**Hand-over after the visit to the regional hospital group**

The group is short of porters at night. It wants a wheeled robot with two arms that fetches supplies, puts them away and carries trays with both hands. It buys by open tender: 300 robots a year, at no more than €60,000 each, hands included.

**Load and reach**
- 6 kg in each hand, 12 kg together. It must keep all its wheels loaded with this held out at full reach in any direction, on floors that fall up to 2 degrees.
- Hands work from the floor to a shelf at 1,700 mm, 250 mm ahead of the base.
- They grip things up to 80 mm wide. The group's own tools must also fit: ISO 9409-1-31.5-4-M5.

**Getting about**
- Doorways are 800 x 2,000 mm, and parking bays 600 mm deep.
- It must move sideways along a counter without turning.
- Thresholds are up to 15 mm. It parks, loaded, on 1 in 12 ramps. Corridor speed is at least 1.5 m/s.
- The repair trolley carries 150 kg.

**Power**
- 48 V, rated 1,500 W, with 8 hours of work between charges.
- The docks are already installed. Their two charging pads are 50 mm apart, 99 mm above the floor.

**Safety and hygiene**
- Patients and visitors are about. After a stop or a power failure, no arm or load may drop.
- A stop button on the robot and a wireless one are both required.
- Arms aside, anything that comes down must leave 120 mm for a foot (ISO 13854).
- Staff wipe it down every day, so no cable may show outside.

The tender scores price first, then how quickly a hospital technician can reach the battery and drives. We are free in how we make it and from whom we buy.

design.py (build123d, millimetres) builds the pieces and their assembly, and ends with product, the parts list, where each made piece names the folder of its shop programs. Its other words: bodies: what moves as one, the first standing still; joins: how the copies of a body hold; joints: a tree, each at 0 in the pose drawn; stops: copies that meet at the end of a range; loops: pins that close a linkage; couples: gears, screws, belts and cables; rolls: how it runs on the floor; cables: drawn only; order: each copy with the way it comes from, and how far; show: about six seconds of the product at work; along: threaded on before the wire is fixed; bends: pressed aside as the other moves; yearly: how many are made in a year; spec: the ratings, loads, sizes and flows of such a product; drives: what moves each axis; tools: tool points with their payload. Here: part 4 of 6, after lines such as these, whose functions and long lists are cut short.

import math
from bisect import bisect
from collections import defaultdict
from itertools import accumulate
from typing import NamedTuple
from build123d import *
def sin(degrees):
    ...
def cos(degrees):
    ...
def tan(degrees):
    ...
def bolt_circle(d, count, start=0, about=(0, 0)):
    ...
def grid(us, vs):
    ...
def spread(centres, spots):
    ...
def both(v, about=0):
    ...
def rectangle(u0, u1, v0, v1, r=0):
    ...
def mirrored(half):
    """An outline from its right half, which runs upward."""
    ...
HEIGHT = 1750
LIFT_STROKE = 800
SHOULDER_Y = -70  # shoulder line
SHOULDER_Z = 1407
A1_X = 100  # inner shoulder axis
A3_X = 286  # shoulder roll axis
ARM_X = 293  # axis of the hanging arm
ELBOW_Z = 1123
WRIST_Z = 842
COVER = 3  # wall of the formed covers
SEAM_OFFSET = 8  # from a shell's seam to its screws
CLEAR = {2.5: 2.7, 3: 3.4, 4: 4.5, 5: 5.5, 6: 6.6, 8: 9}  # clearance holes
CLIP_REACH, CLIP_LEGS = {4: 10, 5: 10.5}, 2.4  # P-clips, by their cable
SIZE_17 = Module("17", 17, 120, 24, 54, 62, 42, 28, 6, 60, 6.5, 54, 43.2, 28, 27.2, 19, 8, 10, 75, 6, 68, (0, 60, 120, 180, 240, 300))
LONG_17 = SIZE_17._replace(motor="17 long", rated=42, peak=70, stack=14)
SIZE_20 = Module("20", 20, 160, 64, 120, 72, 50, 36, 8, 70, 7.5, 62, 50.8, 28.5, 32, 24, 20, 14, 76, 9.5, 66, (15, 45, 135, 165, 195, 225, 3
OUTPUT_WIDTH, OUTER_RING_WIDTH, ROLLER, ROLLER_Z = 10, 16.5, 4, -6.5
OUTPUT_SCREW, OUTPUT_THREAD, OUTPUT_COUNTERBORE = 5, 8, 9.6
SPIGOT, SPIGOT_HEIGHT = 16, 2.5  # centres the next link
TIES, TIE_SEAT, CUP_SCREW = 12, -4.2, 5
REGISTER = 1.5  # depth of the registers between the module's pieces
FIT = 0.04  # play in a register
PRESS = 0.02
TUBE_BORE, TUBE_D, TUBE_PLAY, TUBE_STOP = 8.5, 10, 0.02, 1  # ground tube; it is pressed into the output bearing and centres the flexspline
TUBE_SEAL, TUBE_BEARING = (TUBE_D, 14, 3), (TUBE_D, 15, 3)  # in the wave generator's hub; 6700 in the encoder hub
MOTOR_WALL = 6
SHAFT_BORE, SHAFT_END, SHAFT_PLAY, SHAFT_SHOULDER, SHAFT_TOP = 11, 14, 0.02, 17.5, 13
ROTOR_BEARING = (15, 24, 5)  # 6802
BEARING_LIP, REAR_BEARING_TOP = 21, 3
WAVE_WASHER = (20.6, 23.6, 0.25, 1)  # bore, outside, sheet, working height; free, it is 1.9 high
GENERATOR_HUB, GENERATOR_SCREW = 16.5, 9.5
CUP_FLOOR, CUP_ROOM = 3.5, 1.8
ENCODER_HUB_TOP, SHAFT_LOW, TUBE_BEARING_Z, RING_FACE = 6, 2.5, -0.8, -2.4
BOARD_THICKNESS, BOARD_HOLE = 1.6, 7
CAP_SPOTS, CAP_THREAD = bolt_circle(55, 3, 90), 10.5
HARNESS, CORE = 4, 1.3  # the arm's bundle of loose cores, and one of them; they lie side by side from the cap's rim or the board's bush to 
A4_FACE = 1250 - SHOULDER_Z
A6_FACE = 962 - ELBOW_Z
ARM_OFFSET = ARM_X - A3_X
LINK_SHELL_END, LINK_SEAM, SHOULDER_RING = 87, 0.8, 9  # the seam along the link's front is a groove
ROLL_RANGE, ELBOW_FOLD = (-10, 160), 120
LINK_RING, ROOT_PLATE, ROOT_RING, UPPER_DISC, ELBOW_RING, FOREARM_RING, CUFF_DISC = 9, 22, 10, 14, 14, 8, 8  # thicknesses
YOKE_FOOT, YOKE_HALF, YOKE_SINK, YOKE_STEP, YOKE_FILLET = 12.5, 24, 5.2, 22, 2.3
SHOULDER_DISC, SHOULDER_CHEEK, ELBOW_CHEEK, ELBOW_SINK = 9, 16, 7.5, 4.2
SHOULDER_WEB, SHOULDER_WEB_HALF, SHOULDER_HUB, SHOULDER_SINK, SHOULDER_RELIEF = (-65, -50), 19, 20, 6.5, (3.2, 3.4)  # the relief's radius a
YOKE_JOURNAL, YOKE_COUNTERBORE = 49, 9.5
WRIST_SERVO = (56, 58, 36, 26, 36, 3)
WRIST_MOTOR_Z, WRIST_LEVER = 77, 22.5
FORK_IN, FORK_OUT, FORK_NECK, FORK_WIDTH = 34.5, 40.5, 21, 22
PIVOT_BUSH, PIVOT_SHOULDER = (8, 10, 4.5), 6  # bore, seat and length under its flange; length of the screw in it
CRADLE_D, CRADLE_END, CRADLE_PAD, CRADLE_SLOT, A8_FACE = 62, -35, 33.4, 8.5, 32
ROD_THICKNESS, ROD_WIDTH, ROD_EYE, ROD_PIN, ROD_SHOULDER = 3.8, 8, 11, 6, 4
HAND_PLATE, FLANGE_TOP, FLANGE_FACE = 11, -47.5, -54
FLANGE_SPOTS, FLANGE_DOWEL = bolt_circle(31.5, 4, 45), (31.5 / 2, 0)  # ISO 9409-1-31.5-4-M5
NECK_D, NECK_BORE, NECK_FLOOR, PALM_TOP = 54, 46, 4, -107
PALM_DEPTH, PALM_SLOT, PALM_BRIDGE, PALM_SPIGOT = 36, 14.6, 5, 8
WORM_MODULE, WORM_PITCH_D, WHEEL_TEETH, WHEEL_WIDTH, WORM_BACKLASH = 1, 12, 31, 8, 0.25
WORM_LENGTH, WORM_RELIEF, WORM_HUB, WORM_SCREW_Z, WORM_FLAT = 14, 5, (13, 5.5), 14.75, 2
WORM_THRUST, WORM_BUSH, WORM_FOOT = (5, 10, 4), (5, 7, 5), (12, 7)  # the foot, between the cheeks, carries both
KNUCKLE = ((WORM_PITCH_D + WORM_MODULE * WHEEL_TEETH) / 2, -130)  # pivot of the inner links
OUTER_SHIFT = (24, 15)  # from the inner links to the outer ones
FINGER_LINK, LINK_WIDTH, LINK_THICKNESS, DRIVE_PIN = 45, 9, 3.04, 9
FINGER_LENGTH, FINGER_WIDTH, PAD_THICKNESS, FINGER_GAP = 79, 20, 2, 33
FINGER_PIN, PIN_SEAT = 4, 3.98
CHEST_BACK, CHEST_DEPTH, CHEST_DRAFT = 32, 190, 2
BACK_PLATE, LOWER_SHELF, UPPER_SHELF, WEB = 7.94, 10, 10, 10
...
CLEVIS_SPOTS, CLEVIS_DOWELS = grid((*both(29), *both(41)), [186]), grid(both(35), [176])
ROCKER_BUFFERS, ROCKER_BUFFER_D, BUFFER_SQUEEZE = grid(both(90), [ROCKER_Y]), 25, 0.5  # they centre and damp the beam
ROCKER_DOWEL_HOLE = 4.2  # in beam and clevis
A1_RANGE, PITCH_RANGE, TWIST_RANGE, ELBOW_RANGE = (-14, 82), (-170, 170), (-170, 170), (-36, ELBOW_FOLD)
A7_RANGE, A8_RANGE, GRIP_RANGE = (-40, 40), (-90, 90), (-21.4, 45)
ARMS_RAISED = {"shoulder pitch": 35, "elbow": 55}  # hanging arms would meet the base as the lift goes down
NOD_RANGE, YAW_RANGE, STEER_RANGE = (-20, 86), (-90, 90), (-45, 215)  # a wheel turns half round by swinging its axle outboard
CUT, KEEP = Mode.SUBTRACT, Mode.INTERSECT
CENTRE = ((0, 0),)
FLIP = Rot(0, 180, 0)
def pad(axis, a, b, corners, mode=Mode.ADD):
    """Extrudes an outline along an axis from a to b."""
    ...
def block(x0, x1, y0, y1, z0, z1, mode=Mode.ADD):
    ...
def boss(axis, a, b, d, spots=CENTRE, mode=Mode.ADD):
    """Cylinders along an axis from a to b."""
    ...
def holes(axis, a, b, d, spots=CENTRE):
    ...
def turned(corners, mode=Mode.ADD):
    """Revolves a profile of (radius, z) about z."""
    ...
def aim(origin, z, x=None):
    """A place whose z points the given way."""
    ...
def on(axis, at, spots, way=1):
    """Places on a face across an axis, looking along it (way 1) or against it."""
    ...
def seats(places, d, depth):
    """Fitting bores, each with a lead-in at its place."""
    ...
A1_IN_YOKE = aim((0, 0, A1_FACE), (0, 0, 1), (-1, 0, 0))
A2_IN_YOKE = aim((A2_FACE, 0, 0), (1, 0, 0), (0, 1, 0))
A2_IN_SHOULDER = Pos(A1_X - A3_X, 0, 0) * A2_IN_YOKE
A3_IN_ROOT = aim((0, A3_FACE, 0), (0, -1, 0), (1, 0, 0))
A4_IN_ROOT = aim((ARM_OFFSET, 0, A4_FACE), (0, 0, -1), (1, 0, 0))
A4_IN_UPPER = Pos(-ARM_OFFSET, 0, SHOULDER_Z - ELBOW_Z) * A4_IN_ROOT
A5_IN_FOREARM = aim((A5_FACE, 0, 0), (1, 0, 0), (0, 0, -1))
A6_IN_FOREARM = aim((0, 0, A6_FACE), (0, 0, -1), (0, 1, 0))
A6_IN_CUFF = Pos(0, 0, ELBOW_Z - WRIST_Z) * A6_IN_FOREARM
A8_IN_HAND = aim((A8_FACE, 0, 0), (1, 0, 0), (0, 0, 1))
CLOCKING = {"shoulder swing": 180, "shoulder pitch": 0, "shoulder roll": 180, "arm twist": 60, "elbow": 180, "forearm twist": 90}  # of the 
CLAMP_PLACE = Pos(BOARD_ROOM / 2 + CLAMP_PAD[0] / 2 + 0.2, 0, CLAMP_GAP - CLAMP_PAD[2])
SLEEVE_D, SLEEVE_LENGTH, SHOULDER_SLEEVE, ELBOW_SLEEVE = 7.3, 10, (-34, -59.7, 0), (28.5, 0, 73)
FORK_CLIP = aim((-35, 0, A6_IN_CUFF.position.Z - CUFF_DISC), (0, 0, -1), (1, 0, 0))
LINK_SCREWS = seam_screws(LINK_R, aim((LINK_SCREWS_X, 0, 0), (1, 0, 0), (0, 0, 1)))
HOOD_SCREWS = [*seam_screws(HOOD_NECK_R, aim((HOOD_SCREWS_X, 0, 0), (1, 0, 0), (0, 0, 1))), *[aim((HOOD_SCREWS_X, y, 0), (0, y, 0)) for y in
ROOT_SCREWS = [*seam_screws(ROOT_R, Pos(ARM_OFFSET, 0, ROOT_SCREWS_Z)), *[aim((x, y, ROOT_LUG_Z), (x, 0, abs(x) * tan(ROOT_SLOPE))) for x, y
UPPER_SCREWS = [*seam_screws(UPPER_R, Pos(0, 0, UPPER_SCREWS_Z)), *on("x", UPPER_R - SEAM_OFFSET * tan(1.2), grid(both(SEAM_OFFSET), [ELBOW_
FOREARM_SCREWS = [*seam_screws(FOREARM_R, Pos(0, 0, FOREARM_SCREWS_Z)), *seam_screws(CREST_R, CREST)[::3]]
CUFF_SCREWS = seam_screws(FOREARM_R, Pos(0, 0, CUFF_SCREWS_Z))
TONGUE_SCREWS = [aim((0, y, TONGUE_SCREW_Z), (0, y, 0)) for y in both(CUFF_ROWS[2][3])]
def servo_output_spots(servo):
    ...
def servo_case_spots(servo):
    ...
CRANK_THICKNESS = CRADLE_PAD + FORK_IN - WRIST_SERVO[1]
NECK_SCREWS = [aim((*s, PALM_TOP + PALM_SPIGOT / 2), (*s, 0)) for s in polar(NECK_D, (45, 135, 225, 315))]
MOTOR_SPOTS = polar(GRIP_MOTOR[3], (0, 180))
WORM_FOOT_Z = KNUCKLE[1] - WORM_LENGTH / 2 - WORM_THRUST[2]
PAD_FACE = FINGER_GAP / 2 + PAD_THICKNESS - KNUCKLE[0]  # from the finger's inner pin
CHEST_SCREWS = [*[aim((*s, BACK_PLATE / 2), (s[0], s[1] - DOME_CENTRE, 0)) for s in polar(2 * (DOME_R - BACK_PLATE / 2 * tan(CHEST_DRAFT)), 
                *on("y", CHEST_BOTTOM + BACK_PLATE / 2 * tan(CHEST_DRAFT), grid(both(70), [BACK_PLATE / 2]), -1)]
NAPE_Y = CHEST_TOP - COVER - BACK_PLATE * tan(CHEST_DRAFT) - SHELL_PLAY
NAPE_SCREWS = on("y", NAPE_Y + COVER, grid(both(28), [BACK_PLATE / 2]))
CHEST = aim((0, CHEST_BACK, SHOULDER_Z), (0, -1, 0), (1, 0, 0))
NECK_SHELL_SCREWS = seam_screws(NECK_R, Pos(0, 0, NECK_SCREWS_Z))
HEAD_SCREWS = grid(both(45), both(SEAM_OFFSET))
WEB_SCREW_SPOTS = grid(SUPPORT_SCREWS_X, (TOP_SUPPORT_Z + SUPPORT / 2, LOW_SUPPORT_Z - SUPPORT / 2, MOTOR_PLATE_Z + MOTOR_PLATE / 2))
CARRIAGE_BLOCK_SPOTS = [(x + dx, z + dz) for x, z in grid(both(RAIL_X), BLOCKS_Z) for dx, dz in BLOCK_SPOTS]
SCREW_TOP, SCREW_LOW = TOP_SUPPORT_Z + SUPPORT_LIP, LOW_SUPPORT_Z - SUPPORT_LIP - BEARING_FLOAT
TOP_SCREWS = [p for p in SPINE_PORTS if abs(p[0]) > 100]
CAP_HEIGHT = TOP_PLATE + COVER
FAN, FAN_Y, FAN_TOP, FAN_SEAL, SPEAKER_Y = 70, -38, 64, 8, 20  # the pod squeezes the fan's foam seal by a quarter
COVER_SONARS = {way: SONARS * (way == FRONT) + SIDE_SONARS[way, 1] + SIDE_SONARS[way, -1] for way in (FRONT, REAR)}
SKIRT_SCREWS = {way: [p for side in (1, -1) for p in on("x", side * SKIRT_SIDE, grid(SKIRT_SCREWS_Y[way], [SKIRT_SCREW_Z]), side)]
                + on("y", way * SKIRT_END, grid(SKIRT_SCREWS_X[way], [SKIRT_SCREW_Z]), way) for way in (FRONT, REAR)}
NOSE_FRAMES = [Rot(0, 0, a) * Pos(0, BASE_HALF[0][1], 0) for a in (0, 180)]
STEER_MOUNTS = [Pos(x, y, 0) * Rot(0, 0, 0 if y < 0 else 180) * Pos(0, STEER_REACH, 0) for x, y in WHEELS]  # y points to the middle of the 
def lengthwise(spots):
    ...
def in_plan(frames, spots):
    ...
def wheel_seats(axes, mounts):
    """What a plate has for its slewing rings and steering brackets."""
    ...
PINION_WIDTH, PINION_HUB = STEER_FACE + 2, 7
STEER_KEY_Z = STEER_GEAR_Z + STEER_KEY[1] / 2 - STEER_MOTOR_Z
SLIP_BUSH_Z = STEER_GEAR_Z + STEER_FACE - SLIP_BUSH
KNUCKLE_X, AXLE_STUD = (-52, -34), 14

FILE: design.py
# ---------------------------------------------------------------- Rocker
def make_wheel_plate():
    with BuildPart() as plate:
        pad("z", PLATE_Z, PLATE_TOP, mirrored(WHEEL_PLATE_HALF))
        wheel_seats(CENTRE, [Rot(0, 0, 180) * Pos(0, STEER_REACH, 0)])
        holes("z", PLATE_Z, PLATE_TOP, CLEAR[8], BEAM_SPOTS)
        holes("z", PLATE_Z, PLATE_TOP, PIN_SEAT, BEAM_DOWELS)
    return plate.part


def make_rocker_beam():
    (x, y), (near, far), (front, back), r, hub = STEER_AXIS[REAR], BEAM_FEET, BEAM_Y, BEAM_CORNER, BEAM_HUB[0] / 2
    under, arch, end = PLATE_TOP + BUFFER - BUFFER_SQUEEZE, STEER_GEAR_Z + STEER_FACE + r, x + far
    heel = lambda at: (at, ROCKER_Z - (ROCKER_Z - PLATE_TOP) / cos(ROCKER_SWING) + at * tan(ROCKER_SWING))
    with BuildPart() as beam:
        pad("y", front, back, mirrored([(hub - r, ROCKER_Z - hub, r), (hub + r, under, r), (BEAM_HEEL, under, r), (*heel(BEAM_HEEL), 1), (*heel(x - far), r), (x - far, PLATE_TOP), (x - near, PLATE_TOP),
                                        (x - near, arch, r), (x + near, arch, r), (x + near, PLATE_TOP), (end, PLATE_TOP), (end, BEAM_END, r), (x - far, BEAM_TOP)]))
        boss("y", BEAM_HUB_Y[0], front, BEAM_HUB[0] - 1, [(0, ROCKER_Z)])
        for way in (1, -1):
            block(*both(near, way * x), front, y + SLIP_RING[0] / 2 + 2, PLATE_TOP, BEAM_TOP, CUT)  # room for the slip ring and its bracket
            pad("z", PLATE_TOP, BEAM_TOP, [(way * end, back - BEAM_BEVEL), (way * end, back), (way * (end - BEAM_BEVEL), back)], CUT)  # clears the skirt's corner
        seats([*on("y", BEAM_HUB_Y[0], [(0, ROCKER_Z)], -1), *on("y", back, [(0, ROCKER_Z)])], ROCKER_BUSH[0], BEAM_HUB[1])
        holes("z", PLATE_TOP, PLATE_TOP + 22, 8, spread(REAR_WHEELS, BEAM_SPOTS))
        holes("z", PLATE_TOP, PLATE_TOP + 8, ROCKER_DOWEL_HOLE, spread(REAR_WHEELS, BEAM_DOWELS))
    return beam.part


def make_rocker_clevis():
    (front, back), room = CLEVIS_Y, ROCKER_BUSH[3] + ROCKER_END_PLAY / 2
    with BuildPart() as clevis:
        pad("z", PLATE_TOP, PLATE_TOP + CLEVIS_FLOOR, rectangle(*both(CLEVIS_HALF), front, back, 4))
        for cheek in ((front, BEAM_HUB_Y[0] - room), (BEAM_HUB_Y[1] + room, back)):
            block(*both(CLEVIS_CHEEK), *cheek, PLATE_TOP, CLEVIS_TOP)
        seats(on("y", back, [(0, ROCKER_Z)]), ROCKER_PIN_SEAT, back - front)
        holes("z", ROCKER_Z, CLEVIS_TOP, 6, [ROCKER_SET_SCREW])
        holes("z", PLATE_TOP, PLATE_TOP + CLEVIS_FLOOR, CLEAR[6], CLEVIS_SPOTS)
        holes("z", PLATE_TOP, PLATE_TOP + CLEVIS_FLOOR, ROCKER_DOWEL_HOLE, CLEVIS_DOWELS)
    return clevis.part


def make_rocker_bush():
    """As it sits, with its flange on z = 0."""
    (seat, length, flange, wall), bore = ROCKER_BUSH, (ROCKER_PIN[0] + FIT) / 2
    with BuildPart() as bush:
        turned([(bore, -length), (seat / 2 - 0.2, -length), (seat / 2 + PRESS, 0.6 - length), (seat / 2 + PRESS, 0), (flange / 2, 0), (flange / 2, wall), (bore, wall, 0.9)])
    return bush.part


# ---------------------------------------------------------------- Layout: every copy's place and body, and the order of assembly
PLACES, BODIES, STANDARD = defaultdict(list), defaultdict(list, base=[]), {}
JOINS, JOINTS, LOOPS, COUPLES, DRIVES, STOPS, BENDS, TOOLS, ROLLING = [], [], [], [], [], [], [], [], []
X, Y, Z = Vector(1, 0, 0), Vector(0, 1, 0), Vector(0, 0, 1)
SCREW_KINDS = {"Cap": "ISO4762", "Sunk": "ISO10642", "Button": "ISO7380", "Set": "ISO4026"}


def numbers(vector):
    return [round(v, 4) + 0.0 for v in vector]


def toward(frame, way=Z):
    return (frame * Pos(way)).position - frame.position


def put(name, body, *places):
    """Sets copies of a piece on a body, and gives their names."""
    names = [f"{name}-{len(PLACES[name]) + k + 1}" for k in range(len(places))]
    PLACES[name] += places
    BODIES[body] += names
    return names


def copies(name, part):
    return [place * part for place in PLACES[name]]


def step(names, way=Z, travel=60):
    return [{"put": names, "from": numbers(way), "travel": travel}]


def group(name, steps, way=Z, travel=100):
    return [{"group": name, "steps": steps}, *step(["@" + name], way, travel)]


def join(how, first, *others):
    JOINS.extend([first[0], name, how] for names in others for name in names)


def screws(kind, d, length, body, places, spare=3, lock=None, bright=False):
    """Screws whose heads bear at the places; those that point the same way go in at one step. Cap and set screws get thread lock; none that touches ABS does."""
    lock = kind in ("Cap", "Set") if lock is None else lock
    name, ways = f"{kind} screw M{d}x{length}" + ", zinc" * bright + ", thread lock" * lock, defaultdict(list)
    STANDARD[name] = {"bought": f"{SCREW_KINDS[kind]} M{d}x{length}", "finish": "zinc steel" if bright else "blackened steel"}
    for copy, place in zip(put(name, body, *places), places):
        ways[tuple(numbers(toward(place)))] += [copy]
    return [s for way, names in ways.items() for s in step(names, way, length + spare)]


def within(frame, places):
    return [frame * place for place in places]


def hinge(name, parent, child, frame, axis, travel=None):
    JOINTS.append({"name": name, "type": "hinge", "on": parent, "moves": child, "at": numbers(frame.position), "axis": numbers(axis), **({"range": list(travel)} if travel else {})})


def drive(joint, fixed, moving, rated, peak, speed, brake=False):
    DRIVES.append({"joint": joint, "by": fixed + moving, "rated": rated, "peak": peak, "speed": speed, "brake": brake})


def ball_bearing(size, outer_body, inner_body, place):
    return put(f"Bearing {size} outer ring", outer_body, place), put(f"Bearing {size} inner ring", inner_body, place)


def cable_bush(name, link, body, place):
    bush = put(name, body, place)
    join("glue", link, bush)
    return step(bush, toward(place), 8)


def pilot_bush(link, body, face):
    """Guards the cable where it leaves a module's tube."""
    return cable_bush("Cable bush 16", link, body, face * Pos(0, 0, SPIGOT_HEIGHT + 0.5))


def cable_clips(body, places, d):
    return [*[s for place in places for s in step(put(f"Cable clip {d}", body, place), toward(place), 10)], *screws("Button", 4, 8, body, [place * Pos(0, 0, CLIP_LEGS) for place in places])]


def board_face(at, m):
    return at * Pos(0, 0, m.board - BOARD_THICKNESS) * FLIP


def cable_sleeve(link, body, place, way):
    """Pushed into a link's groove and bonded there, it holds the cores between two joints."""
    sleeve = put("Cable sleeve", body, place)
    join("glue", link, sleeve)
    return step(sleeve, way, 25)

def joint_module(joint, m, at, housing, output, parent, axis, travel, speed, turn=0):
    """A joint module with its axis, its rotor's hinge and its drive; gives the steps that build it, and its output bearing's outer ring.
    The faces round the grease room are closed with liquid gasket"""
    rotor, up, n, brake_size = joint + " rotor", toward(at), m.size, " 20" * (m.size == 20)
    turned_to = at * Rot(0, 0, turn + CLOCKING[joint.split(" ", 1)[1]])
    rear, tail, lid = turned_to * Pos(0, 0, m.shield), at * Pos(0, 0, m.brake_back), board_face(turned_to, m)
    cap, clamp, board, bush = put("Module cap", housing, lid), put("Cable pad", housing, lid * CLAMP_PLACE), put("Drive board", housing, lid * Pos(0, 0, -BOARD_THICKNESS)), put("Board bush", housing, lid)
    join("glue", cap, clamp)
    join("press", board, bush)
    case, stator = put(f"Motor housing {m.motor}", housing, turned_to), put(f"Stator {m.motor}", housing, at)
    shaft, magnets = put(f"Rotor shaft {m.motor}", rotor, at), put(f"Rotor {m.motor}", rotor, at)
    front = ball_bearing(6802, housing, rotor, at * Pos(0, 0, m.back - MOTOR_WALL))
    back = ball_bearing(6802, housing, rotor, rear * Pos(0, 0, REAR_BEARING_TOP - ROTOR_BEARING[2]))
    washer = put("Wave washer", housing, rear * Pos(0, 0, REAR_BEARING_TOP - ROTOR_BEARING[2] - WAVE_WASHER[3]))
    shield, brake, disc = put("End shield" + brake_size, housing, rear), put("Brake" + brake_size, housing, rear), put("Brake disc" + brake_size, rotor, at * Pos(0, 0, m.shield))
    hub, steady = put("Encoder hub", rotor, tail), ball_bearing(6700, rotor, output, tail * Pos(0, 0, TUBE_BEARING_Z))
    fast_ring, slow_ring = put("Rotor encoder ring", rotor, tail), put("Output encoder ring", output, tail)
    generator, cup = put(f"Wave generator {n}", rotor, at), put(f"Flexspline {n}", output, at)
    seal = put("Shaft seal", rotor, at * Pos(0, 0, m.back + GENERATOR_HUB - TUBE_SEAL[2]))
    outer, inner = put(f"Output bearing {n} outer ring", housing, at), put(f"Output bearing {n} inner ring", output, at)
    tube, gear_case = put(f"Cable tube {m.motor}", output, at), put(f"Gear housing {n}", housing, at)
    dowel = put("Dowel 3x8", output, at * Pos(*m.dowel_spot, -4))
    join("glue", case, stator, front[0])
    join("glue", shield, brake)
    join("glue", shaft, magnets, disc, hub)
    join("glue", hub, fast_ring, steady[0])
    join("glue", tube, steady[1], slow_ring)
    join("press", shaft, front[1], back[1])
    join("press", generator, seal)
    join("press", inner, tube, dowel)
    hinge(joint, parent, output if parent == housing else housing, at, axis, travel)
    hinge(rotor, housing, rotor, at, axis * (1 if parent == housing else -1))
    COUPLES.append({"follows": rotor, "drive": joint, "ratio": -m.ratio, "between": generator + cup, "unit": True})
    drive(joint, stator, magnets, m.rated, m.peak, speed, True)
    output_steps = [*step(outer + inner), *step(dowel, up, 8), *step(tube, -up, 20), *step(gear_case, -up, 100), *step(cup, -up, 100),
                    *screws("Cap", CUP_SCREW, 10, output, within(at, on("z", -OUTPUT_WIDTH - CUP_FLOOR, m.cup_spots, -1)), 90)]
    steps = [*step(case), *step(front[0] + front[1], -up, 45), *step(stator, -up, 45),
             *group(rotor, [*step(shaft), *step(magnets, -up, 50), *step(back[0] + back[1], -up, 30)], -up, 70),
             *group(joint + " shield", [*step(shield), *step(washer, up, 10)], -up, 25), *step(brake + disc, -up, 25), *step(hub, -up, 15), *step(fast_ring, -up, 10),
             *step(generator, up, 20), *screws("Set", 3, 4, rotor, within(at, m.generator_screws), 20), *step(seal, up, 10),
             *step(put(f"Circular spline {n}", housing, at), up, 20), *group(joint + " output", output_steps, up, 100),
             *screws("Cap", 3, 40, housing, within(at, on("z", TIE_SEAT, m.tie_spots)), 10), *step(steady[0] + steady[1], -up, 10), *step(slow_ring, -up, 10),
             *step(board, -up, 10), *step(bush, -up, 10), *group(joint + " cap", [*step(cap), *step(clamp, up, 5)], -up, 10),
             *screws("Cap", 2.5, 30 if n == 17 else 35, housing, within(turned_to, on("z", m.end + 2.6, CAP_SPOTS, -1)))]
    if n == 17:
        mounting = screws("Cap", 3, 14, housing, within(turned_to, on("z", m.back + REGISTER, m.mount_spots)), 45)
    else:
        link, length = (LINK_RING, 16) if parent == housing else (ROOT_PLATE, 30)
        mounting = screws("Cap", 3, length, housing, within(at, on("z", m.seat - link, m.mount_spots, -1)), 80)
    return [*group(joint + " module", steps, up, 70), *mounting], outer


def output_screws(m, at, body, grip, length, spare=3):
    return screws("Cap", OUTPUT_SCREW, length, body, within(at, on("z", grip, m.output_spots)), spare)


def shell_pair(name, body, frame, along, places, handed=False, sideways=False):
    """Two half shells that close from the front and from the back."""
    names = (name + " A", name + " B") if handed else (name, name)
    steps = [s for n, way in zip(names, (Y, -Y)) for s in step(put(n, body, frame * aim((0, 0, 0), way, along)), toward(frame, way), 80)]
    steps += screws("Sunk", 3, 8, body, within(frame, places))
    round_in = lambda s: {"put": s["put"], "path": [numbers(Vector(s["from"]) * (57 if s["travel"] > 57 else 45)), numbers(toward(frame, X) * 160)]}
    return [round_in(s) if sideways and abs(s["from"][1]) == 1 else s for s in steps]


def trim_ring(name, body, place, carrier, way):
    trim = put(name, body, place)
    join("glue", carrier, trim)
    return step(trim, way, 40)


def servo(name, case_body, output_body, at):
    """A bought actuator: its case and its output."""
    return put(name + " case", case_body, at), put(name + " output", output_body, at)


def dowelled(link, body, unit, at):
    """The dowel for an actuator's output is pressed into the bare link, which lies on the anvil."""
    dowel = put("Dowel 3x8", body, at * Pos(unit[3] / 2, 0, -4))
    join("press", link, dowel)
    return [*step(link), *step(dowel, -toward(at), 8)]


def finger_steps(side, hand, wrist, way, palm, worm):
    """One finger on its parallelogram; way 1 is the outer one."""
    name = f"{side} {'outer' if way > 0 else 'inner'}"
    lever, guide, tip = name + " lever", name + " guide", name + " finger"
    knuckle = wrist * Pos(way * KNUCKLE[0], 0, KNUCKLE[1])
    second = knuckle * Pos(way * OUTER_SHIFT[0], 0, OUTER_SHIFT[1])
    across, out, down = toward(wrist, Y), toward(wrist, X * way), Pos(0, 0, -FINGER_LINK)
    wheel = put("Worm wheel", lever, knuckle * aim((0, 0, 0), Y, X))
    finger_at = knuckle * down * aim((0, 0, 0), -Y * way, X * way)
    finger, rubber = put("Finger", tip, finger_at), put("Finger pad", tip, finger_at * aim((PAD_FACE, 0, 0), -X, Z))
    join("glue", finger, rubber)
    steps = [*step(finger), *step(rubber, -out, 10), *step(wheel, Z, 20)]
    for body, pivot in ((lever, knuckle), (guide, second)):
        links = put("Finger link", body, *[pivot * aim((0, y, 0), -Y, X) for y in (-WHEEL_WIDTH / 2, WHEEL_WIDTH / 2 + LINK_THICKNESS)])
        pins = put("Dowel 4x14", body, *[pivot * aim((0, -7, -z), Y) for z in (DRIVE_PIN, FINGER_LINK)])
        for link in links:
            join("press", [link], pins)
        if body == lever:
            join("press", wheel, pins[:1])
        steps += [*step(links[:1], -across, 15), *step(links[1:], across, 15), *step(pins, across, 25)]
    pivots = put("Dowel 4x36", hand, *[p * aim((0, -PALM_DEPTH / 2, 0), Y) for p in (knuckle, second)])
    join("press", palm, pivots)
    hinge(lever, hand, lever, knuckle, -across * way)
    hinge(guide, hand, guide, second, -across * way)
    hinge(tip, lever, tip, knuckle * down, across * way)
    LOOPS.append({"between": [guide, tip], "at": numbers((second * down).position), "axis": numbers(across)})
    COUPLES.append({"follows": lever, "drive": side + " grip", "ratio": 1 / WHEEL_TEETH, "between": wheel + worm})
    return [*group(tip, steps, out, 60), *step(pivots, across, 45)]


def hand_steps(side, wrist):
    hand, shaft_body, motor_at = side + " hand", side + " worm", wrist * Pos(0, 0, PALM_TOP)
    flange, palm = put("Tool flange", hand, wrist), put("Palm", hand, wrist)
    case, shaft = put("Grip motor", hand, motor_at), put("Grip motor shaft", shaft_body, motor_at)
    worm = put("Worm", shaft_body, wrist * Pos(0, 0, KNUCKLE[1]) * Rot(0, 0, 180))
    hinge(side + " grip", hand, shaft_body, motor_at, Z, [round(a * WHEEL_TEETH) for a in GRIP_RANGE])
    drive(side + " grip", case, shaft, 0.7, 1, 1000, True)
    TOOLS.append({"on": flange[0], "at": numbers((wrist * Pos(0, 0, KNUCKLE[1] - FINGER_LINK - FINGER_LENGTH / 2)).position), "payload_kg": 6})
    foot = wrist * Pos(0, 0, WORM_FOOT_Z)
    bush, thrust = put("Worm bush", hand, foot * Pos(0, 0, -WORM_BUSH[2] - 0.5)), put("Thrust bearing seat washer", hand, foot) + put("Thrust bearing shaft washer", shaft_body, foot)
    neck, dowel = put("Gripper neck", hand, wrist), put("Dowel 5x8", hand, wrist * Pos(*FLANGE_DOWEL, FLANGE_FACE - NECK_FLOOR))
    join("press", palm, bush)
    join("glue", palm, thrust[:1])
    join("press", neck, dowel)
    gripper = [*step(palm), *step(bush, Z, 55), *step(thrust, Z, 50), *step(worm, Z, 45), *step(case + shaft, Z, 55),
               *screws("Sunk", 3, 10, hand, within(wrist, on("z", PALM_TOP - PALM_BRIDGE, MOTOR_SPOTS, -1)), 50, True),
               *screws("Set", 3, 4, shaft_body, within(wrist, on("x", -WORM_FLAT - 4, [(0, KNUCKLE[1] + WORM_SCREW_Z)], -1)), 60),
               *finger_steps(side, hand, wrist, 1, palm, worm), *finger_steps(side, hand, wrist, -1, palm, worm)]
    return [*dowelled(flange, hand, WRIST_SERVO, wrist * A8_IN_HAND), *group(side + " gripper neck", [*step(neck), *step(dowel, Z, 10)], -Z, 20),
            *screws("Cap", 5, 10, hand, within(wrist, on("z", FLANGE_FACE - NECK_FLOOR, FLANGE_SPOTS, -1)), 53),
            *group(side + " gripper", gripper, -Z, 50), *screws("Sunk", 3, 8, hand, within(wrist, NECK_SCREWS), lock=True)]


def wrist_steps(side, way, wrist):
    cuff, crank_body, rod_body, cradle_body, hand = (f"{side} {part}" for part in ("cuff", "crank", "push rod", "cradle", "hand"))
    fork_at, out = Pos(wrist.position), X * way
    motor_at = fork_at * aim((0, WRIST_SERVO[1] - FORK_IN, WRIST_MOTOR_Z), Y, -out)
    rod_at = fork_at * aim((-way * WRIST_LEVER, CRADLE_PAD, 0), Y, -X)
    pitch_at = wrist * A8_IN_HAND
    fork, bushes = put("Wrist fork", cuff, fork_at), put("Pivot bush", cuff, *[fork_at * aim((0, s * FORK_IN, z), Y * s) for s, z in ((1, 0), (1, WRIST_MOTOR_Z), (-1, 0))])
    roll, pitch = servo("Wrist actuator", cuff, crank_body, motor_at), servo("Wrist actuator", cradle_body, hand, pitch_at)
    join("press", fork, bushes)
    hinge(side + " wrist roll", cuff, cradle_body, wrist, -Y * way, A7_RANGE)
    hinge(crank_body, cuff, crank_body, motor_at, -Y * way)
    hinge(rod_body, crank_body, rod_body, rod_at * Pos(0, WRIST_MOTOR_Z, 0), Y * way)
    LOOPS.append({"between": [rod_body, cradle_body], "at": numbers(rod_at.position), "axis": [0, 1, 0]})
    hinge(side + " wrist pitch", cradle_body, hand, wrist, -X, A8_RANGE)
    drive(side + " wrist roll", *roll, 14, 36, 206, True)
    drive(side + " wrist pitch", *pitch, 14, 36, 206, True)
    crank = [*step(roll[0] + roll[1]), *group(crank_body + " with dowel", dowelled(put("Wrist crank", crank_body, motor_at), crank_body, WRIST_SERVO, motor_at), Y, 15),
             *screws("Cap", 3, 12, crank_body, within(motor_at, on("z", CRANK_THICKNESS - 3.4, servo_output_spots(WRIST_SERVO))), 6)]
    cradle = [*step(put("Wrist cradle", cradle_body, wrist)), *step(pitch[0] + pitch[1], out, 65),
              *screws("Cap", 3, 10, cradle_body, within(wrist, on("x", CRADLE_END + 4, servo_case_spots(WRIST_SERVO), -1)), 8)]
    pivots = put("Shoulder screw 8, thread lock", cradle_body, *[fork_at * aim((0, s * (CRADLE_PAD + PIVOT_SHOULDER), 0), Y * s) for s in (1, -1)])
    journal = put("Shoulder screw 8, thread lock", crank_body, motor_at * Pos(0, 0, CRANK_THICKNESS + PIVOT_SHOULDER))
    eyes = [put("Shoulder screw 6, thread lock", body, rod_at * Pos(0, y, ROD_SHOULDER))[0] for body, y in ((cradle_body, 0), (crank_body, WRIST_MOTOR_Z))]
    return [*group(side + " fork", [*step(fork), *step(bushes[:2], -Y, 12), *step(bushes[2:], Y, 12), *pilot_bush(fork, cuff, fork_at * A6_IN_CUFF),
                                    *cable_clips(cuff, [fork_at * FORK_CLIP], HARNESS)], -Z, 20),
            *output_screws(SIZE_17, fork_at * A6_IN_CUFF, cuff, CUFF_DISC, 14, 130),
            *group(crank_body, crank, -out, 80), *screws("Sunk", 3, 12, cuff, within(fork_at, on("y", -FORK_OUT, bolt_circle(WRIST_SERVO[4], 4, 45, (0, WRIST_MOTOR_Z)), -1)), lock=True),
            *group(cradle_body, cradle, -Z, 60), *step(journal + pivots[:1], Y, 20), *step(pivots[1:], -Y, 20), *step(put("Push rod", rod_body, rod_at), Y, 20), *step(eyes, Y, 20),
            *shell_pair("Cuff shell", cuff, fork_at, Z, CUFF_SCREWS), *screws("Sunk", 3, 8, cuff, within(fork_at, TONGUE_SCREWS), bright=True), *group(hand, hand_steps(side, wrist), out, 90),
            *screws("Cap", 3, 12, hand, within(pitch_at, on("z", HAND_PLATE - 4, servo_output_spots(WRIST_SERVO))), 8)]


def arm_frame(way, x, z):
    return Pos(0, SHOULDER_Y, 0) * Rot(0, 0, 90 - 90 * way) * Pos(x, 0, z)


def inner_shoulder_steps(side, way):
    """Gives the steps, and the bearing for the yoke's journal: it is pressed into the bare upper shelf."""
    yoke, at = side + " yoke", arm_frame(way, A1_X, SHOULDER_Z)
    swing, _ = joint_module(side + " shoulder swing", SIZE_17, at * A1_IN_YOKE, "carriage", yoke, "carriage", -Z * way, A1_RANGE, 79)
    pitch, race = joint_module(side + " shoulder pitch", SIZE_20, at * A2_IN_YOKE, yoke, side + " shoulder", yoke, -X, PITCH_RANGE, 79)
    link, bearing = put("Shoulder yoke", yoke, at), ball_bearing(6903, "carriage", yoke, at * Pos(0, 0, YOKE_JOURNAL))
    join("glue", link, bearing[1])
    join("press", ["Upper shelf-1"], bearing[0])
    return [*swing, *step(link, Z, 20), *output_screws(SIZE_17, at * A1_IN_YOKE, yoke, YOKE_FOOT - YOKE_SINK, 14, 85), *pilot_bush(link, yoke, at * A1_IN_YOKE), *pitch,
            *shell_pair("Link shell", yoke, at, X, LINK_SCREWS), *trim_ring("Shoulder ring", yoke, at * A2_IN_YOKE * Pos(0, 0, -SHOULDER_RING), race, X * way)], bearing[0] + bearing[1]


def arm_steps(side, way):
    shoulder, root, upper, forearm = (f"{side} {part}" for part in ("shoulder", "arm root", "upper arm", "forearm"))
    top, elbow, wrist = arm_frame(way, A3_X, SHOULDER_Z), arm_frame(way, ARM_X, ELBOW_Z), arm_frame(way, ARM_X, WRIST_Z)
    roll, _ = joint_module(side + " shoulder roll", SIZE_20, top * A3_IN_ROOT, root, shoulder, shoulder, -Y * way, ROLL_RANGE, 79)
    twist, twist_race = joint_module(side + " arm twist", LONG_17, top * A4_IN_ROOT, root, upper, root, Z * way, TWIST_RANGE, 132)
    bend, _ = joint_module(side + " elbow", LONG_17, elbow * A5_IN_FOREARM, forearm, upper, upper, -X, ELBOW_RANGE, 132)
    turn, turn_race = joint_module(side + " forearm twist", SIZE_17, Pos(elbow.position) * A6_IN_FOREARM, forearm, side + " cuff", forearm, Z * way, TWIST_RANGE, 132, 90 - 90 * way)
    root_steps = [*step(put("Arm root", root, top)), *roll, *twist, *trim_ring("Arm trim ring", root, top * Pos(ARM_OFFSET, 0, A4_FACE + 9.8), twist_race, -Z),
                  *shell_pair("Root shell", root, top, Z, ROOT_SCREWS, True)]
    forearm_steps = [*step(put("Forearm", forearm, elbow)), *bend, *turn, *trim_ring("Forearm trim ring", forearm, elbow * Pos(0, 0, A6_FACE + 11), turn_race, -Z),
                     *shell_pair("Forearm shell", forearm, elbow, Z, FOREARM_SCREWS, True)]
    bracket, arm = put("Shoulder bracket", shoulder, top), put("Upper arm", upper, elbow)
    return [*group(shoulder, [*step(bracket), *pilot_bush(bracket, shoulder, top * A2_IN_SHOULDER)], X * way, 20), *output_screws(SIZE_20, top * A2_IN_SHOULDER, shoulder, SHOULDER_DISC, 16, 25),
            *group(root, root_steps, Y * way, 130), *output_screws(SIZE_20, top * A3_IN_ROOT, shoulder, SHOULDER_CHEEK - SHOULDER_SINK, 16, 8),
            *cable_sleeve(bracket, shoulder, top * aim(SHOULDER_SLEEVE, X), -Y * way), *shell_pair("Shoulder hood", shoulder, top, X, HOOD_SCREWS, sideways=True), *step(arm, -Z, 20),
            *output_screws(SIZE_17, elbow * A4_IN_UPPER, upper, UPPER_DISC, 20), *pilot_bush(arm, upper, elbow * A4_IN_UPPER),
            *group(forearm, forearm_steps, -X * way, 30), *output_screws(SIZE_17, elbow * A5_IN_FOREARM, upper, ELBOW_CHEEK - ELBOW_SINK, 10, 8),
            *cable_sleeve(arm, upper, elbow * aim(ELBOW_SLEEVE, (sin(35), 0, -cos(35))), X * way), *shell_pair("Upper arm shell", upper, elbow, Z, UPPER_SCREWS, True), *wrist_steps(side, way, wrist)]


NOD_AT = aim((PITCH_FACE, NECK_Y, NECK_Z), X, Y)


def head_steps():
    neck, head = Pos(0, NECK_Y, NECK_Z), Pos(0, NECK_Y, HEAD_Z)
    yaw_at = neck * Pos(0, 0, YAW_FACE)
    nod, yaw = servo("Nod actuator", "neck", "carriage", NOD_AT), servo("Neck actuator", "neck", "head", yaw_at)
    hinge("head pitch", "carriage", "neck", neck, X, NOD_RANGE)
    hinge("head yaw", "neck", "head", yaw_at, Z, YAW_RANGE)
    drive("head pitch", *nod, 3, 7, 180, True)
    drive("head yaw", *yaw, 3, 7, 180)
    wall, front = head * aim((0, CAMERA_WALL, 0), -Y, X), head * aim((0, 0, 0), -Y, X)
    face, visor = put("Face shell", "head", front), put("Visor", "head", front * Pos(0, 0, FACE_DEPTH - VISOR))
    join("glue", face, visor)
    behind = lambda at, unit: within(at, on("z", -unit[1] - NECK_PLATE, servo_case_spots(unit), -1))
    shell_screws = [frame * place for frame in (front, head * aim((0, 0, 0), Y, -X)) for place in on("y", SEAM_OFFSET * tan(1) - HEAD_HIGH, HEAD_SCREWS[1::2], -1)]
    bracket = put("Neck bracket", "neck", neck)
    bush = lambda at, unit: cable_bush("Cable bush 10", bracket, "neck", at * Pos(0, 0, -unit[1] - NECK_PLATE + 5) * FLIP)
    return [*step(bracket), *bush(NOD_AT, NOD_SERVO), *bush(yaw_at, HEAD_SERVO),
            *step(yaw[0] + yaw[1], Z, 20), *screws("Cap", 3, 14, "neck", behind(yaw_at, HEAD_SERVO)),
            *step(nod[0] + nod[1], X, 55), *screws("Cap", 3, 14, "neck", behind(NOD_AT, NOD_SERVO)), *trim_ring("Collar", "neck", neck * Pos(0, 0, 70), yaw[0], Z),
            *group("head frame", dowelled(put("Head frame", "head", head), "head", HEAD_SERVO, yaw_at), Z, 20),
            *screws("Cap", 3, 12, "head", within(yaw_at, on("z", HEAD_PLATE, servo_output_spots(HEAD_SERVO)))),
            *step(put("Stereo camera", "head", wall) + put("Depth camera", "head", wall), -Y, 30), *screws("Cap", 3, 10, "head", within(wall, on("z", -5, CAMERA_SPOTS, -1))),
            *step(face, -Y, 70), *step(visor, -Y, 10), *step(put("Skull shell", "head", head * aim((0, 0, 0), Y, -X)), Y, 70), *screws("Sunk", 3, 8, "head", shell_screws),
            *shell_pair("Neck shell", "neck", neck, Z, NECK_SHELL_SCREWS)]


def chest_steps():
    low, high, body = LOWER_SHELF_TOP - LOWER_SHELF, UPPER_SHELF_Z + UPPER_SHELF, "carriage"
    hub = aim((WEB / 2, *HUB_AT), X, Y)
    (left, left_bearing), (right, right_bearing) = inner_shoulder_steps("left", 1), inner_shoulder_steps("right", -1)
    upper = [*step(put("Upper shelf", body, Pos(0, 0, UPPER_SHELF_Z))), *step(left_bearing, -Z, 15), *step(right_bearing, -Z, 15),
             *group("neck post", dowelled(put("Neck post", body, Pos(NOD_AT.position)), body, NOD_SERVO, NOD_AT), Z, 20),
             *screws("Cap", 5, 20, body, on("z", UPPER_SHELF_Z, grid([PITCH_FACE + NECK_POST / 2], POST_SCREWS_Y), -1))]
    web = [*step(put("Chest web", body, Pos())), *step(put("Distribution block", body, hub), X, 20), *screws("Cap", 3, 16, body, within(hub, on("z", -WEB, HUB_SPOTS, -1)))]
    back_spots = [*grid(SHELF_SCREWS_X, (low + LOWER_SHELF / 2, high - UPPER_SHELF / 2)), *grid([0], WEB_SCREWS_Z)]
    return [*step(put("Lower shelf", body, Pos(0, 0, low))), *left, *right,
            *group("web", web, Z, 160), *screws("Cap", 5, 20, body, on("z", low, grid([0], WEB_SCREWS_Y), -1)),
            *group("upper shelf", upper, Z, 20), *screws("Cap", 5, 16, body, on("z", high - 5.5, grid([0], WEB_SCREWS_Y)), 10),
            *step(put("Microphone array", body, Pos(0, MICROPHONE_Y, high)), Z, 20), *screws("Cap", 3, 10, body, on("z", high + 3, grid(both(24), [MICROPHONE_Y - 16]))),
            *step(put("Chest back", body, CHEST), Y, 20), *screws("Cap", 5, 20, body, on("y", CHEST_BACK, back_spots))]


def lift_steps():
    """The spine with its rails, screw and motor."""
    at = lambda z: Pos(0, SCREW_Y, z)
    rails = [aim((x, SPINE_FRONT, RAIL_Z), -Y, X) for x in both(RAIL_X)]
    top, low, motor_at = at(TOP_SUPPORT_Z), at(LOW_SUPPORT_Z) * FLIP, at(MOTOR_PLATE_Z + MOTOR_PLATE)
    screw, nut, housing = put("Ball screw", "lift screw", at(0)), put("Ball nut", "carriage", at(NUT_Z)), put("Nut block", "carriage", at(NUT_Z))
    case, shaft, coupling = put("Lift motor", "base", motor_at), put("Lift motor shaft", "lift screw", motor_at), put("Coupling", "lift screw", at(COUPLING_Z))
    join("clamp", coupling, screw, shaft)
    JOINTS.append({"name": "lift", "type": "slide", "on": "base", "moves": "carriage", "at": [0, SCREW_Y, NUT_Z], "axis": [0, 0, 1], "range": [-LIFT_STROKE, 0],
                   "after": {f"{side} {joint}": angle for side in ("left", "right") for joint, angle in ARMS_RAISED.items()}})
    hinge("lift screw", "base", "lift screw", top, Z)
    COUPLES.append({"follows": "lift screw", "drive": "lift", "ratio": -360 / SCREW_LEAD, "between": screw + nut, "unit": True})
    drive("lift", case, shaft, 700, 2000, 250, True)
    greaser = at(NUT_Z) * aim((0, NUT_BLOCK_BACK, NUT_BLOCK / 2), Y, X)
    spindle = [*step(screw + nut), *step(housing, Z, 130), *screws("Cap", 5, 20, "carriage", within(at(NUT_Z), on("z", -10, NUT_SPOTS, -1))),
               *step(put("Grease distributor", "carriage", greaser), Y, 15), *screws("Cap", 4, 10, "carriage", within(greaser, on("z", GREASE_BLOCK[2] - 5, GREASE_SPOTS)), 8)]
    anchors = [aim((x, FIN_Y[0], z), -Y, X) for x, z in CHAIN_ANCHORS]
    for frame, size, end, play in ((top, 3202, 0, 0), (low, 62202, -LIFT_STROKE, BEARING_FLOAT)):
        support, buffers = put("Screw support", "base", frame), put("Buffer", "base", *within(frame, on("z", 0, BUFFER_SPOTS, -1)))
        bearing, out = ball_bearing(size, "base", "lift screw", frame * Pos(0, 0, SUPPORT_LIP + play)), toward(frame)
        join("press", screw, bearing[1])
        STOPS.append({"joint": "lift", "at": end, "between": housing + buffers[:1]})
        spindle += [*group(f"support {size}", [*step(support), *step(bearing[0] + bearing[1], out, 30), *step(buffers, -out, 25)], out, 90),
                    *step(put("Bearing plate", "base", frame * Pos(0, 0, SUPPORT)), out, 45), *screws("Cap", 4, 10, "base", within(frame, on("z", SUPPORT + BEARING_PLATE, BEARING_PLATE_SPOTS)))]
    spindle += [*step(put("Lock nut", "lift screw", at(SCREW_TOP + FIXED_BEARING[2])), Z, 45), *step(coupling, Z, 25)]
    motor = [*step(put("Motor plate", "base", at(MOTOR_PLATE_Z))), *step(case + shaft, Z, 45), *screws("Cap", 5, 20, "base", within(motor_at, on("z", 8, LIFT_MOTOR_SPOTS)))]
    spine, lamps = put("Spine", "base", Pos()), put("Lamp strip", "base", *[aim((x, COLUMN_MID - 15, sum(LAMP_Z) / 2), -Y, X) for x in both(LAMP_X)])
    join("glue", spine, lamps)
    return [*step(spine), *step(put("Rail", "base", *rails), -Y, 30), *screws("Cap", 5, 16, "base", [p for r in rails for p in within(r, on("z", 9, grid([0], RAIL_HOLES)))], 12),
            *[s for z in BLOCKS_Z for s in step(put("Rail block", "carriage", *[r * Pos(0, z - RAIL_Z, 0) for r in rails]), Z, RAIL_Z + RAIL_LENGTH / 2 + 45 - z)],
            *group("spindle", spindle, -Y, 120), *group("lift motor", motor, Z, 260),
            *screws("Cap", 3, 12, "lift screw", within(at(COUPLING_Z), on("y", -4, COUPLING_SCREWS, -1)), 15), *screws("Cap", 6, 20, "base", on("y", SPINE_BACK, WEB_SCREW_SPOTS)),
            *step(lamps, -Y, 30), *step(put("Chain anchor", "base", *anchors), -Y, 30), *screws("Button", 4, 8, "base", [p for a in anchors for p in within(a, on("z", 2, ANCHOR_SPOTS))])]


WHEEL_CARRIER = {FRONT: "base", REAR: "rocker"}


def dowelled_plate(name, body, place, spots):
    """Its dowels are pressed in while it is bare."""
    plate, dowels = put(name, body, place), put("Dowel 4x14", body, *on("z", STEER_DOWEL_Z, spots))
    join("press", plate, dowels)
    return [*step(plate), *step(dowels, Z, 15)]

def rocker_steps(geared_rings):
    body, on_axis = WHEEL_CARRIER[REAR], lambda y, way=1: aim((0, y, ROCKER_Z), Y * way)
    beam, buffers = put("Rocker beam", body, Pos()), put("Rocker buffer", "base", *on("z", PLATE_TOP, ROCKER_BUFFERS))
    bushes = put("Rocker bush", body, on_axis(BEAM_HUB_Y[0], -1), on_axis(BEAM_HUB_Y[1]))
    join("press", beam, bushes)
    STOPS.extend({"joint": body, "at": end, "between": [*beam, "Base plate-1"]} for end in both(ROCKER_SWING))
    BENDS.extend([buffer, *beam] for buffer in buffers)
    rocker = [*step(beam), *step(bushes[:1], -Y, 15), *step(bushes[1:], Y, 15)]
    for k, (axis, mount, geared_ring) in enumerate(zip(REAR_WHEELS, STEER_MOUNTS[1::2], geared_rings)):
        plate = dowelled_plate("Wheel plate", body, Pos(*axis, 0), [*in_plan([mount], STEER_DOWELS), *spread([axis], BEAM_DOWELS)])
        rocker += [*group(f"wheel plate {k + 1}", plate + geared_ring, -Z, 25), *screws("Cap", 8, 30, body, on("z", PLATE_Z, spread([axis], BEAM_SPOTS), -1))]
    return [*step(put("Rocker clevis", "base", Pos()), Z, 15), *screws("Cap", 6, 20, "base", on("z", PLATE_TOP + CLEVIS_FLOOR, CLEVIS_SPOTS)), *step(buffers, Z, 25), *group(body, rocker, Z, 60),
            *step(put("Rocker pin", "base", on_axis((sum(CLEVIS_Y) - ROCKER_PIN[1]) / 2)), Y, 55), *screws("Set", 6, 12, "base", on("z", ROCKER_Z + ROCKER_PIN[0] / 2 + 12, [ROCKER_SET_SCREW]))]


def wheel_steps(x, y, mount):
    """In two stages: slewing ring and gear; then knuckle, wheel and gear motor."""
    name = f"{'front' if y < 0 else 'rear'} {'left' if x > 0 else 'right'}"
    steer, wheel, pinion_body, carrier = name + " steering", name + " wheel", name + " pinion", WHEEL_CARRIER[FRONT if y < 0 else REAR]
    at, out = Pos(x, y, 0) * Rot(0, 0, 0 if x > 0 else 180), X * (1 if x > 0 else -1)
    way, hand = (1, "A") if x * y < 0 else (-1, "B")
    axle = at * Pos(0, way * TRAIL, WHEEL_D / 2)
    hub, slew, braked = axle * aim((0, 0, 0), X, Y), at * Pos(0, 0, SLEW_Z), y > 0
    motor_at, pinion_at = mount * Pos(0, 0, STEER_MOTOR_Z), mount * Pos(0, 0, STEER_GEAR_Z - 1)
    stator, rotor, tyre = (put(("rear " * braked + part).capitalize(), body, hub) for part, body in (("hub motor stator", steer), ("hub motor rotor", wheel), ("tyre", wheel)))
    case, shaft = put("Steering motor", carrier, motor_at), put("Steering motor shaft", pinion_body, motor_at)
    gear, pinion = put("Steering gear", steer, slew * Pos(0, 0, SLEW[2])), put("Pinion", pinion_body, pinion_at)
    slip_at = motor_at * Pos(0, -STEER_REACH, 0)
    brushes, rings, bush = put("Slip ring stator", carrier, slip_at), put("Slip ring rotor", steer, slip_at), put("Slip ring bush", steer, at * Pos(0, 0, SLIP_BUSH_Z))
    join("press", bush, rings, gear)
    hinge(steer, carrier, steer, at, -Z * way, STEER_RANGE)
    hinge(pinion_body, carrier, pinion_body, mount, -Z * way)
    hinge(wheel, steer, wheel, hub, X)
    COUPLES.append({"follows": pinion_body, "drive": steer, "ratio": -STEER_TEETH / PINION_TEETH, "between": pinion + gear})
    drive(steer, case, shaft, 8, 20, 240)
    drive(wheel, stator, rotor, 5, 15, round(math.degrees(2000 / (WHEEL_D / 2))), braked)
    ROLLING.append([wheel, tyre[0]])
    knuckle = [*step(put("Wheel knuckle " + hand, steer, at), -Z, 20), *screws("Button", 4, 16, steer, within(slew, on("z", -KNUCKLE_PLATE - 1, SLEW_INNER_SPOTS, -1)), 8, lock=True),
               *step(stator + rotor + tyre, out, 130), *step(put("Axle nut", steer, axle * aim((KNUCKLE_X[0], 0, 0), -X)), -out, 20),
               *screws("Set", 6, 12, steer, within(axle, on("z", -19, [(sum(KNUCKLE_X) / 2, 0)], -1)))]
    gearmotor = [*step(put("Steering bracket", carrier, mount * Pos(0, 0, PLATE_TOP))), *step(case + shaft, Z, 30), *step(brushes + rings, Z, 30),
                 *screws("Cap", 3, 12, carrier, [p for unit in (motor_at, slip_at) for p in within(unit, on("z", -6, STEER_MOTOR_SPOTS, -1))], 20), *step(bush, -Z, 15),
                 *step(put("Key", pinion_body, motor_at * Pos(STEER_KEYWAY[0] + STEER_KEY[0] / 2, 0, STEER_KEY_Z - STEER_KEY[1] / 2)), toward(mount, X), 5), *step(pinion, -Z, 30),
                 *screws("Set", 3, 3, pinion_body, within(pinion_at, on("x", -7, [(0, PINION_WIDTH + PINION_HUB / 2)], -1)), 20)]
    hung = slew * Pos(0, 0, SLEW[2]) * Rot(0, 0, SLEW_TURN) * FLIP
    geared_ring = [*step(put("Slewing ring outer", carrier, hung) + put("Slewing ring inner", steer, hung), -Z, 20), *screws("Cap", 4, 20, carrier, within(slew, on("z", SLEW_COUNTERBORE[1], SLEW_OUTER_SPOTS, -1)), 8),
                   *step(gear, Z, 30), *screws("Cap", 4, 20, steer, within(at, on("z", STEER_GEAR_Z + STEER_FACE - GEAR_SINK, SLEW_INNER_SPOTS)), 10)]
    return geared_ring, [*knuckle, *group(steer, gearmotor, Z, 30), *screws("Cap", 5, 35, carrier, within(motor_at, on("z", 0, STEER_FOOT_SPOTS)))]


def eared_unit(name, frames, spots):
    return [*step(put(name, "base", *frames), toward(frames[0]), 30), *screws("Cap", 4, 14, "base", [p for f in frames for p in within(f, on("z", 3, spots))], 60)]


def base_steps():
    posts = spread([POWER_BOARD_AT], POWER_BOARD_SPOTS)
    board_z, floor = PLATE_TOP + POWER_BOARD_POST, TRAY_Z + TRAY_SHEET
    pack, foam = put("Battery", "base", Pos(0, 0, floor)), put("Battery pad", "base", Pos(0, 0, floor + BATTERY[2]))
    join("glue", pack, foam)
    steps = [*dowelled_plate("Base plate", "base", Pos(), [*in_plan(STEER_MOUNTS[::2], STEER_DOWELS), *CLEVIS_DOWELS]),
             *group("spine", lift_steps(), Z, 30), *screws("Sunk", 8, 30, "base", on("z", PLATE_Z, SPINE_PORTS, -1), lock=True)]
    hinge("rocker", "base", WHEEL_CARRIER[REAR], Pos(0, sum(BEAM_HUB_Y) / 2, ROCKER_Z), Y, both(ROCKER_SWING))
    JOINTS[-1]["holds_by"] = "load"  # the floor sets it
    geared_rings, wheels = zip(*[wheel_steps(x, y, mount) for (x, y), mount in zip(WHEELS, STEER_MOUNTS)])
    steps += [*[s for stage in (*geared_rings[::2], *wheels[::2]) for s in stage],
              *step(put("Battery tray", "base", Pos(0, 0, TRAY_Z)), -Z, 20), *screws("Cap", 5, 12, "base", on("z", PLATE_Z - TRAY_SHEET, TRAY_SPOTS, -1)),
              *group("battery", [*step(pack), *step(foam, Z, 10)], -Y, 380)]
    for k, nose in enumerate(NOSE_FRAMES):
        out = toward(nose, -Y)
        dock = [*step(put("Dock contacts", "base", nose * aim((0, DOCK_SEAT, DOCK_Z), -Y, X)), out, 25),
                *screws("Cap", 3, 12, "base", within(nose, on("y", 24, grid(both(30), [DOCK_Z]))), 30)] if out.Y < 0 else []
        bracket = [*step(put("Sensor bracket", "base", nose)), *step(put("Lidar", "base", nose * aim((0, 48, LIDAR_Z), -Y, X)), out, 60),
                   *screws("Cap", 3, 16, "base", within(nose, on("y", NOSE_DEPTH, grid(both(13), [LIDAR_Z])))),
                   *dock, *step(put("Buffer", "base", *within(nose, on("y", NOSE_DEPTH, BATTERY_BUFFERS))), -out, 25)]
        steps += [*group(f"sensor bracket {k + 1}", bracket, out, 80), *screws("Cap", 5, 25, "base", within(nose, on("z", PLATE_TOP, NOSE_SCREWS)))]
    steps += [*rocker_steps(geared_rings[1::2]), *[s for wheel in wheels[1::2] for s in wheel]]
    return [*steps, *step(put("Board post", "base", *on("z", PLATE_TOP, posts)), Z, 15), *step(put("Power board", "base", Pos(*POWER_BOARD_AT, board_z)), Z, 30),
            *screws("Cap", 3, 6, "base", on("z", board_z + BOARD_THICKNESS, posts)), *eared_unit("Contactor", [Pos(*s, PLATE_TOP) for s in CONTACTORS], CONTACTOR_SPOTS),
            *eared_unit("Safety relay", [Pos(*RELAY_AT, PLATE_TOP)], SMALL_UNIT_SPOTS),
            *[s for name, spot in SMALL_UNITS.items() for s in eared_unit(name, lengthwise([spot]), SMALL_UNIT_SPOTS)], *eared_unit("Wheel drive", lengthwise(WHEEL_DRIVES), WHEEL_DRIVE_SPOTS),
            *step(put("Cable post", "base", *on("z", PLATE_TOP, CABLE_POSTS)), Z, 15), *cable_clips("base", [aim((x, y, PLATE_TOP + CABLE_POST), Z, X * x) for x, y in CABLE_POSTS], 5),
            *step(put("Belly post", "base", *on("z", PLATE_Z, BELLY_POSTS, -1)), -Z, 15), *step(put("Belly pan", "base", Pos(0, 0, SKIRT_Z) * Rot(180, 0, 0)), -Z, 190),
            *screws("Sunk", 4, 10, "base", on("z", BELLY_Z, [*in_plan(NOSE_FRAMES, BELLY_SCREWS), *BELLY_POSTS], -1))]


def base_cover_steps(end, way):
    cover, band = put(f"Base {end} cover", "base", Pos()), put(f"Light band {end}", "base", Pos())
    sonars = put("Sonar", "base", *COVER_SONARS[way])
    join("glue", cover, band, sonars)
    fitted = [*step(cover), *step(band, Y * way, 350), *[s for name, place in zip(sonars, COVER_SONARS[way]) for s in step([name], toward(place), 20)]]
    return [*group(f"base {end} cover", fitted, Y * way, 350), *screws("Sunk", 4, 12, "base", SKIRT_SCREWS[way])]


def column_steps():
    face = CARRIAGE_BACK - CARRIAGE_THICKNESS + 5.5
    front, back = put("Front cover", "base", Pos(0, COLUMN_FRONT, 0)), aim((0, COLUMN_BACK, 0), Y, -X)
    inside = COLUMN_FRONT + COLUMN_SHEET + GUARD_SHEET
    guard = put("Slot guard", "base", aim((0, inside, 0), -Y, X))
    brushes = put("Brush strip", "base", *[aim((x, inside + BRUSH_THICKNESS / 2, 0), -Y * way, X * way) for x in both(BLADE_X) for way in (1, -1)])
    corners = [Vector(way * cos(45), -cos(45), 0) for way in (1, -1)]
    lenses = put("Lamp lens", "base", *[aim(Vector(COLUMN_HALF * c.X / cos(45), COLUMN_FRONT, sum(LAMP_Z) / 2) - c * (LAMP_LEG + 0.1) * cos(45), c, Z) for c in corners])
    rib = put("Slot rib", "base", Pos(0, inside, 0))
    join("glue", front, guard, lenses)
    join("glue", guard, brushes, rib)
    stop, ports = back * Pos(0, STOP_Z, 0), back * Pos(0, PORTS_Z, -COLUMN_SHEET)
    switches = {"Main switch": back * Pos(SWITCH_X, SWITCH_Z, 0), "Reset button": back * Pos(-SWITCH_X, SWITCH_Z, 0)}
    button, contacts = put("Stop button", "base", stop), put("Stop contacts", "base", stop)
    cover, grommets = put("Rear cover", "base", Pos(0, COLUMN_BACK, 0) * Rot(0, 0, 180)), put("Grommet", "base", *[aim((x, *POD_CABLE), X * x) for x in both(COLUMN_HALF)])
    blank = put("Hole plug", "base", back * Pos(0, GREASE_Z, 0))
    join("snap", cover, grommets, blank)
    rear = [*step(cover), *step(button + put("Stop button head", "base", stop), Y, 25),
            *step(put("Stop button nut", "base", stop * Pos(0, 0, -COLUMN_SHEET - 5)), -Y, 90), *step(contacts, -Y, 90),
            *[s for name, at in switches.items() for s in (*step(put(name, "base", at), Y, 40), *step(put(name + " nut", "base", at * Pos(0, 0, -COLUMN_SHEET - 3)), -Y, 90))],
            *step(grommets, -Y, 45), *step(blank, Y, 15),
            *step(put("Port panel", "base", ports), -Y, 90), *screws("Button", 4, 8, "base", within(ports, on("z", COLUMN_SHEET, PORT_SPOTS)))]
    cap_top, tows = SPINE_TOP + CAP_HEIGHT, [aim((x, *TOW_AT), X * x, Y * x) for x in both(CARRIAGE_HALF)]
    lidar = [*step(put("Lidar mount", "base", Pos(0, 0, cap_top))), *step(put("Top lidar", "base", Pos(0, 128, cap_top + 7)), Z, 60),
             *screws("Sunk", 3, 12, "base", on("z", cap_top, grid(both(18), both(18, 128)), -1))]
    steps = [*step(put("Carriage", "carriage", Pos()), -Y, 40), *screws("Cap", 5, 14, "carriage", on("y", face, CARRIAGE_BLOCK_SPOTS, -1), 25),
             *screws("Cap", 5, 20, "carriage", on("y", face, NUT_BLOCK_SPOTS, -1), 25), *step(put("Chain tow", "carriage", *tows), -Y, 30),
             *screws("Cap", 4, 14, "carriage", [p for tow in tows for p in within(tow, on("z", CHAIN_X - CHAIN[0] / 2 - CARRIAGE_HALF, TOW_SPOTS))]),
             *group("front cover", [*step(front), *step(guard, Y, 90), *step(rib, Y, 90), *step(brushes[::2], Y, 90), *step(brushes[1::2], Y, 90),
                                    *[s for lens, c in zip(lenses, corners) for s in step([lens], c, 30)]], -Y, 100), *group("rear cover", rear, Y, 100),
             *[s for way in (1, -1) for s in screws("Button", 4, 8, "base", on("x", way * COLUMN_HALF, grid(both(COVER_SCREWS_Y, COLUMN_MID), COVER_SCREWS_Z), way))],
             *step(put("Top plate", "base", Pos(0, 0, SPINE_TOP)), Z, 20), *screws("Sunk", 8, 30, "base", on("z", SPINE_TOP + TOP_PLATE, TOP_SCREWS)),
             *step(put("Column cap", "base", Pos(0, 0, SPINE_TOP)), Z, 20), *group("top lidar", lidar, Z, 20), *screws("Cap", 4, 35, "base", on("z", HEIGHT - 24, LIDAR_MOUNT_SPOTS), 28, False)]
    for way, unit in ((1, "Computer"), (-1, "Radio stop receiver")):
        at, out = aim((way * COLUMN_HALF, COLUMN_MID, POD_Z), X * way, Y * way), X * way
        pod, speaker = put("Pod", "base", at), put("Speaker", "base", at * Pos(0, SPEAKER_Y, POD_HEIGHT - COVER))
        join("glue", pod, speaker)
        steps += eared_unit(unit, [at * Rot(0, 0, 90)], grid(both(POD_UNIT_SCREWS), [0]))
        if unit == "Computer":
            seal = put("Fan seal", "base", at * Pos(0, FAN_Y, FAN_TOP))
            join("glue", ["Computer-1"], seal)
            steps += step(seal, out, 15)
        steps += [*step(put("Pod post", "base", *within(at, on("z", 0, grid([0], POD_POSTS)))), out, 15),
                  *group(unit + " pod", [*step(pod), *step(speaker, -out, 90)], out, 90), *screws("Sunk", 4, 10, "base", within(at, on("z", POD_HEIGHT, grid([0], POD_POSTS))))]
    return steps


def torso_steps():
    body, nape = "carriage", Pos(0, CHEST_BACK, SHOULDER_Z + NAPE_Y)
    return [*group("chest", chest_steps(), -Y, 40), *screws("Cap", 4, 20, body, on("y", FRAME_FRONT, BLADE_SPOTS, -1)),
            *group("head", head_steps(), -X, 20), *screws("Cap", 3, 12, body, on("x", PITCH_FACE + NECK_POST - 3.5, spread([(NECK_Y, NECK_Z)], servo_output_spots(HEAD_SERVO))), 8),
            *step(put("Chest shell", body, CHEST), -Y, 220), *screws("Sunk", 3, 10, body, within(CHEST, CHEST_SCREWS)),
            *step(put("Nape cover", body, nape), Z, 20), *screws("Sunk", 3, 10, body, within(CHEST, NAPE_SCREWS)), *arm_steps("left", 1), *arm_steps("right", -1)]


ORDER = [*base_steps(), *column_steps(), *torso_steps(), *base_cover_steps("front", FRONT), *base_cover_steps("rear", REAR)]


# ---------------------------------------------------------------- Materials, finishes and bought units
ALLOY, STRONG, SHEET, STEEL = "aluminium 6061-T6", "aluminium 7075-T6", "aluminium 5052-H32", "mild steel S235"
BODY, CHEST_GREY, LIMB, DARK, BLACK = "#55525c paint", "#605d67 paint", "#757478 paint", "#3c3b40 paint", "#17171a paint"
BRIGHT, ANODISED, GLOSS, AMBER, BOARD = "aluminium", "black anodised aluminium", "#08080a plastic", "#f5872e plastic", "green plastic"
OUTPUT_BEARING = {m.size: f"sealed crossed roller output bearing of a size {m.size} strain wave unit, {m.body} x {OUTER_RING_WIDTH}, rollers {ROLLER} on {m.output}, static {static} kN, drilled to order"
                  for m, static in ((SIZE_17, 8.8), (SIZE_20, 10.7))}
GEAR_SET = {m.size: f"strain wave reducer, high-torque cup set size {m.size}, {m.ratio}:1, {average} N m average, {m.peak} N m peak, cup bored {TUBE_D}, wave generator bored {SHAFT_END}"
            for m, average in ((LONG_17, 51), (SIZE_20, 64))}
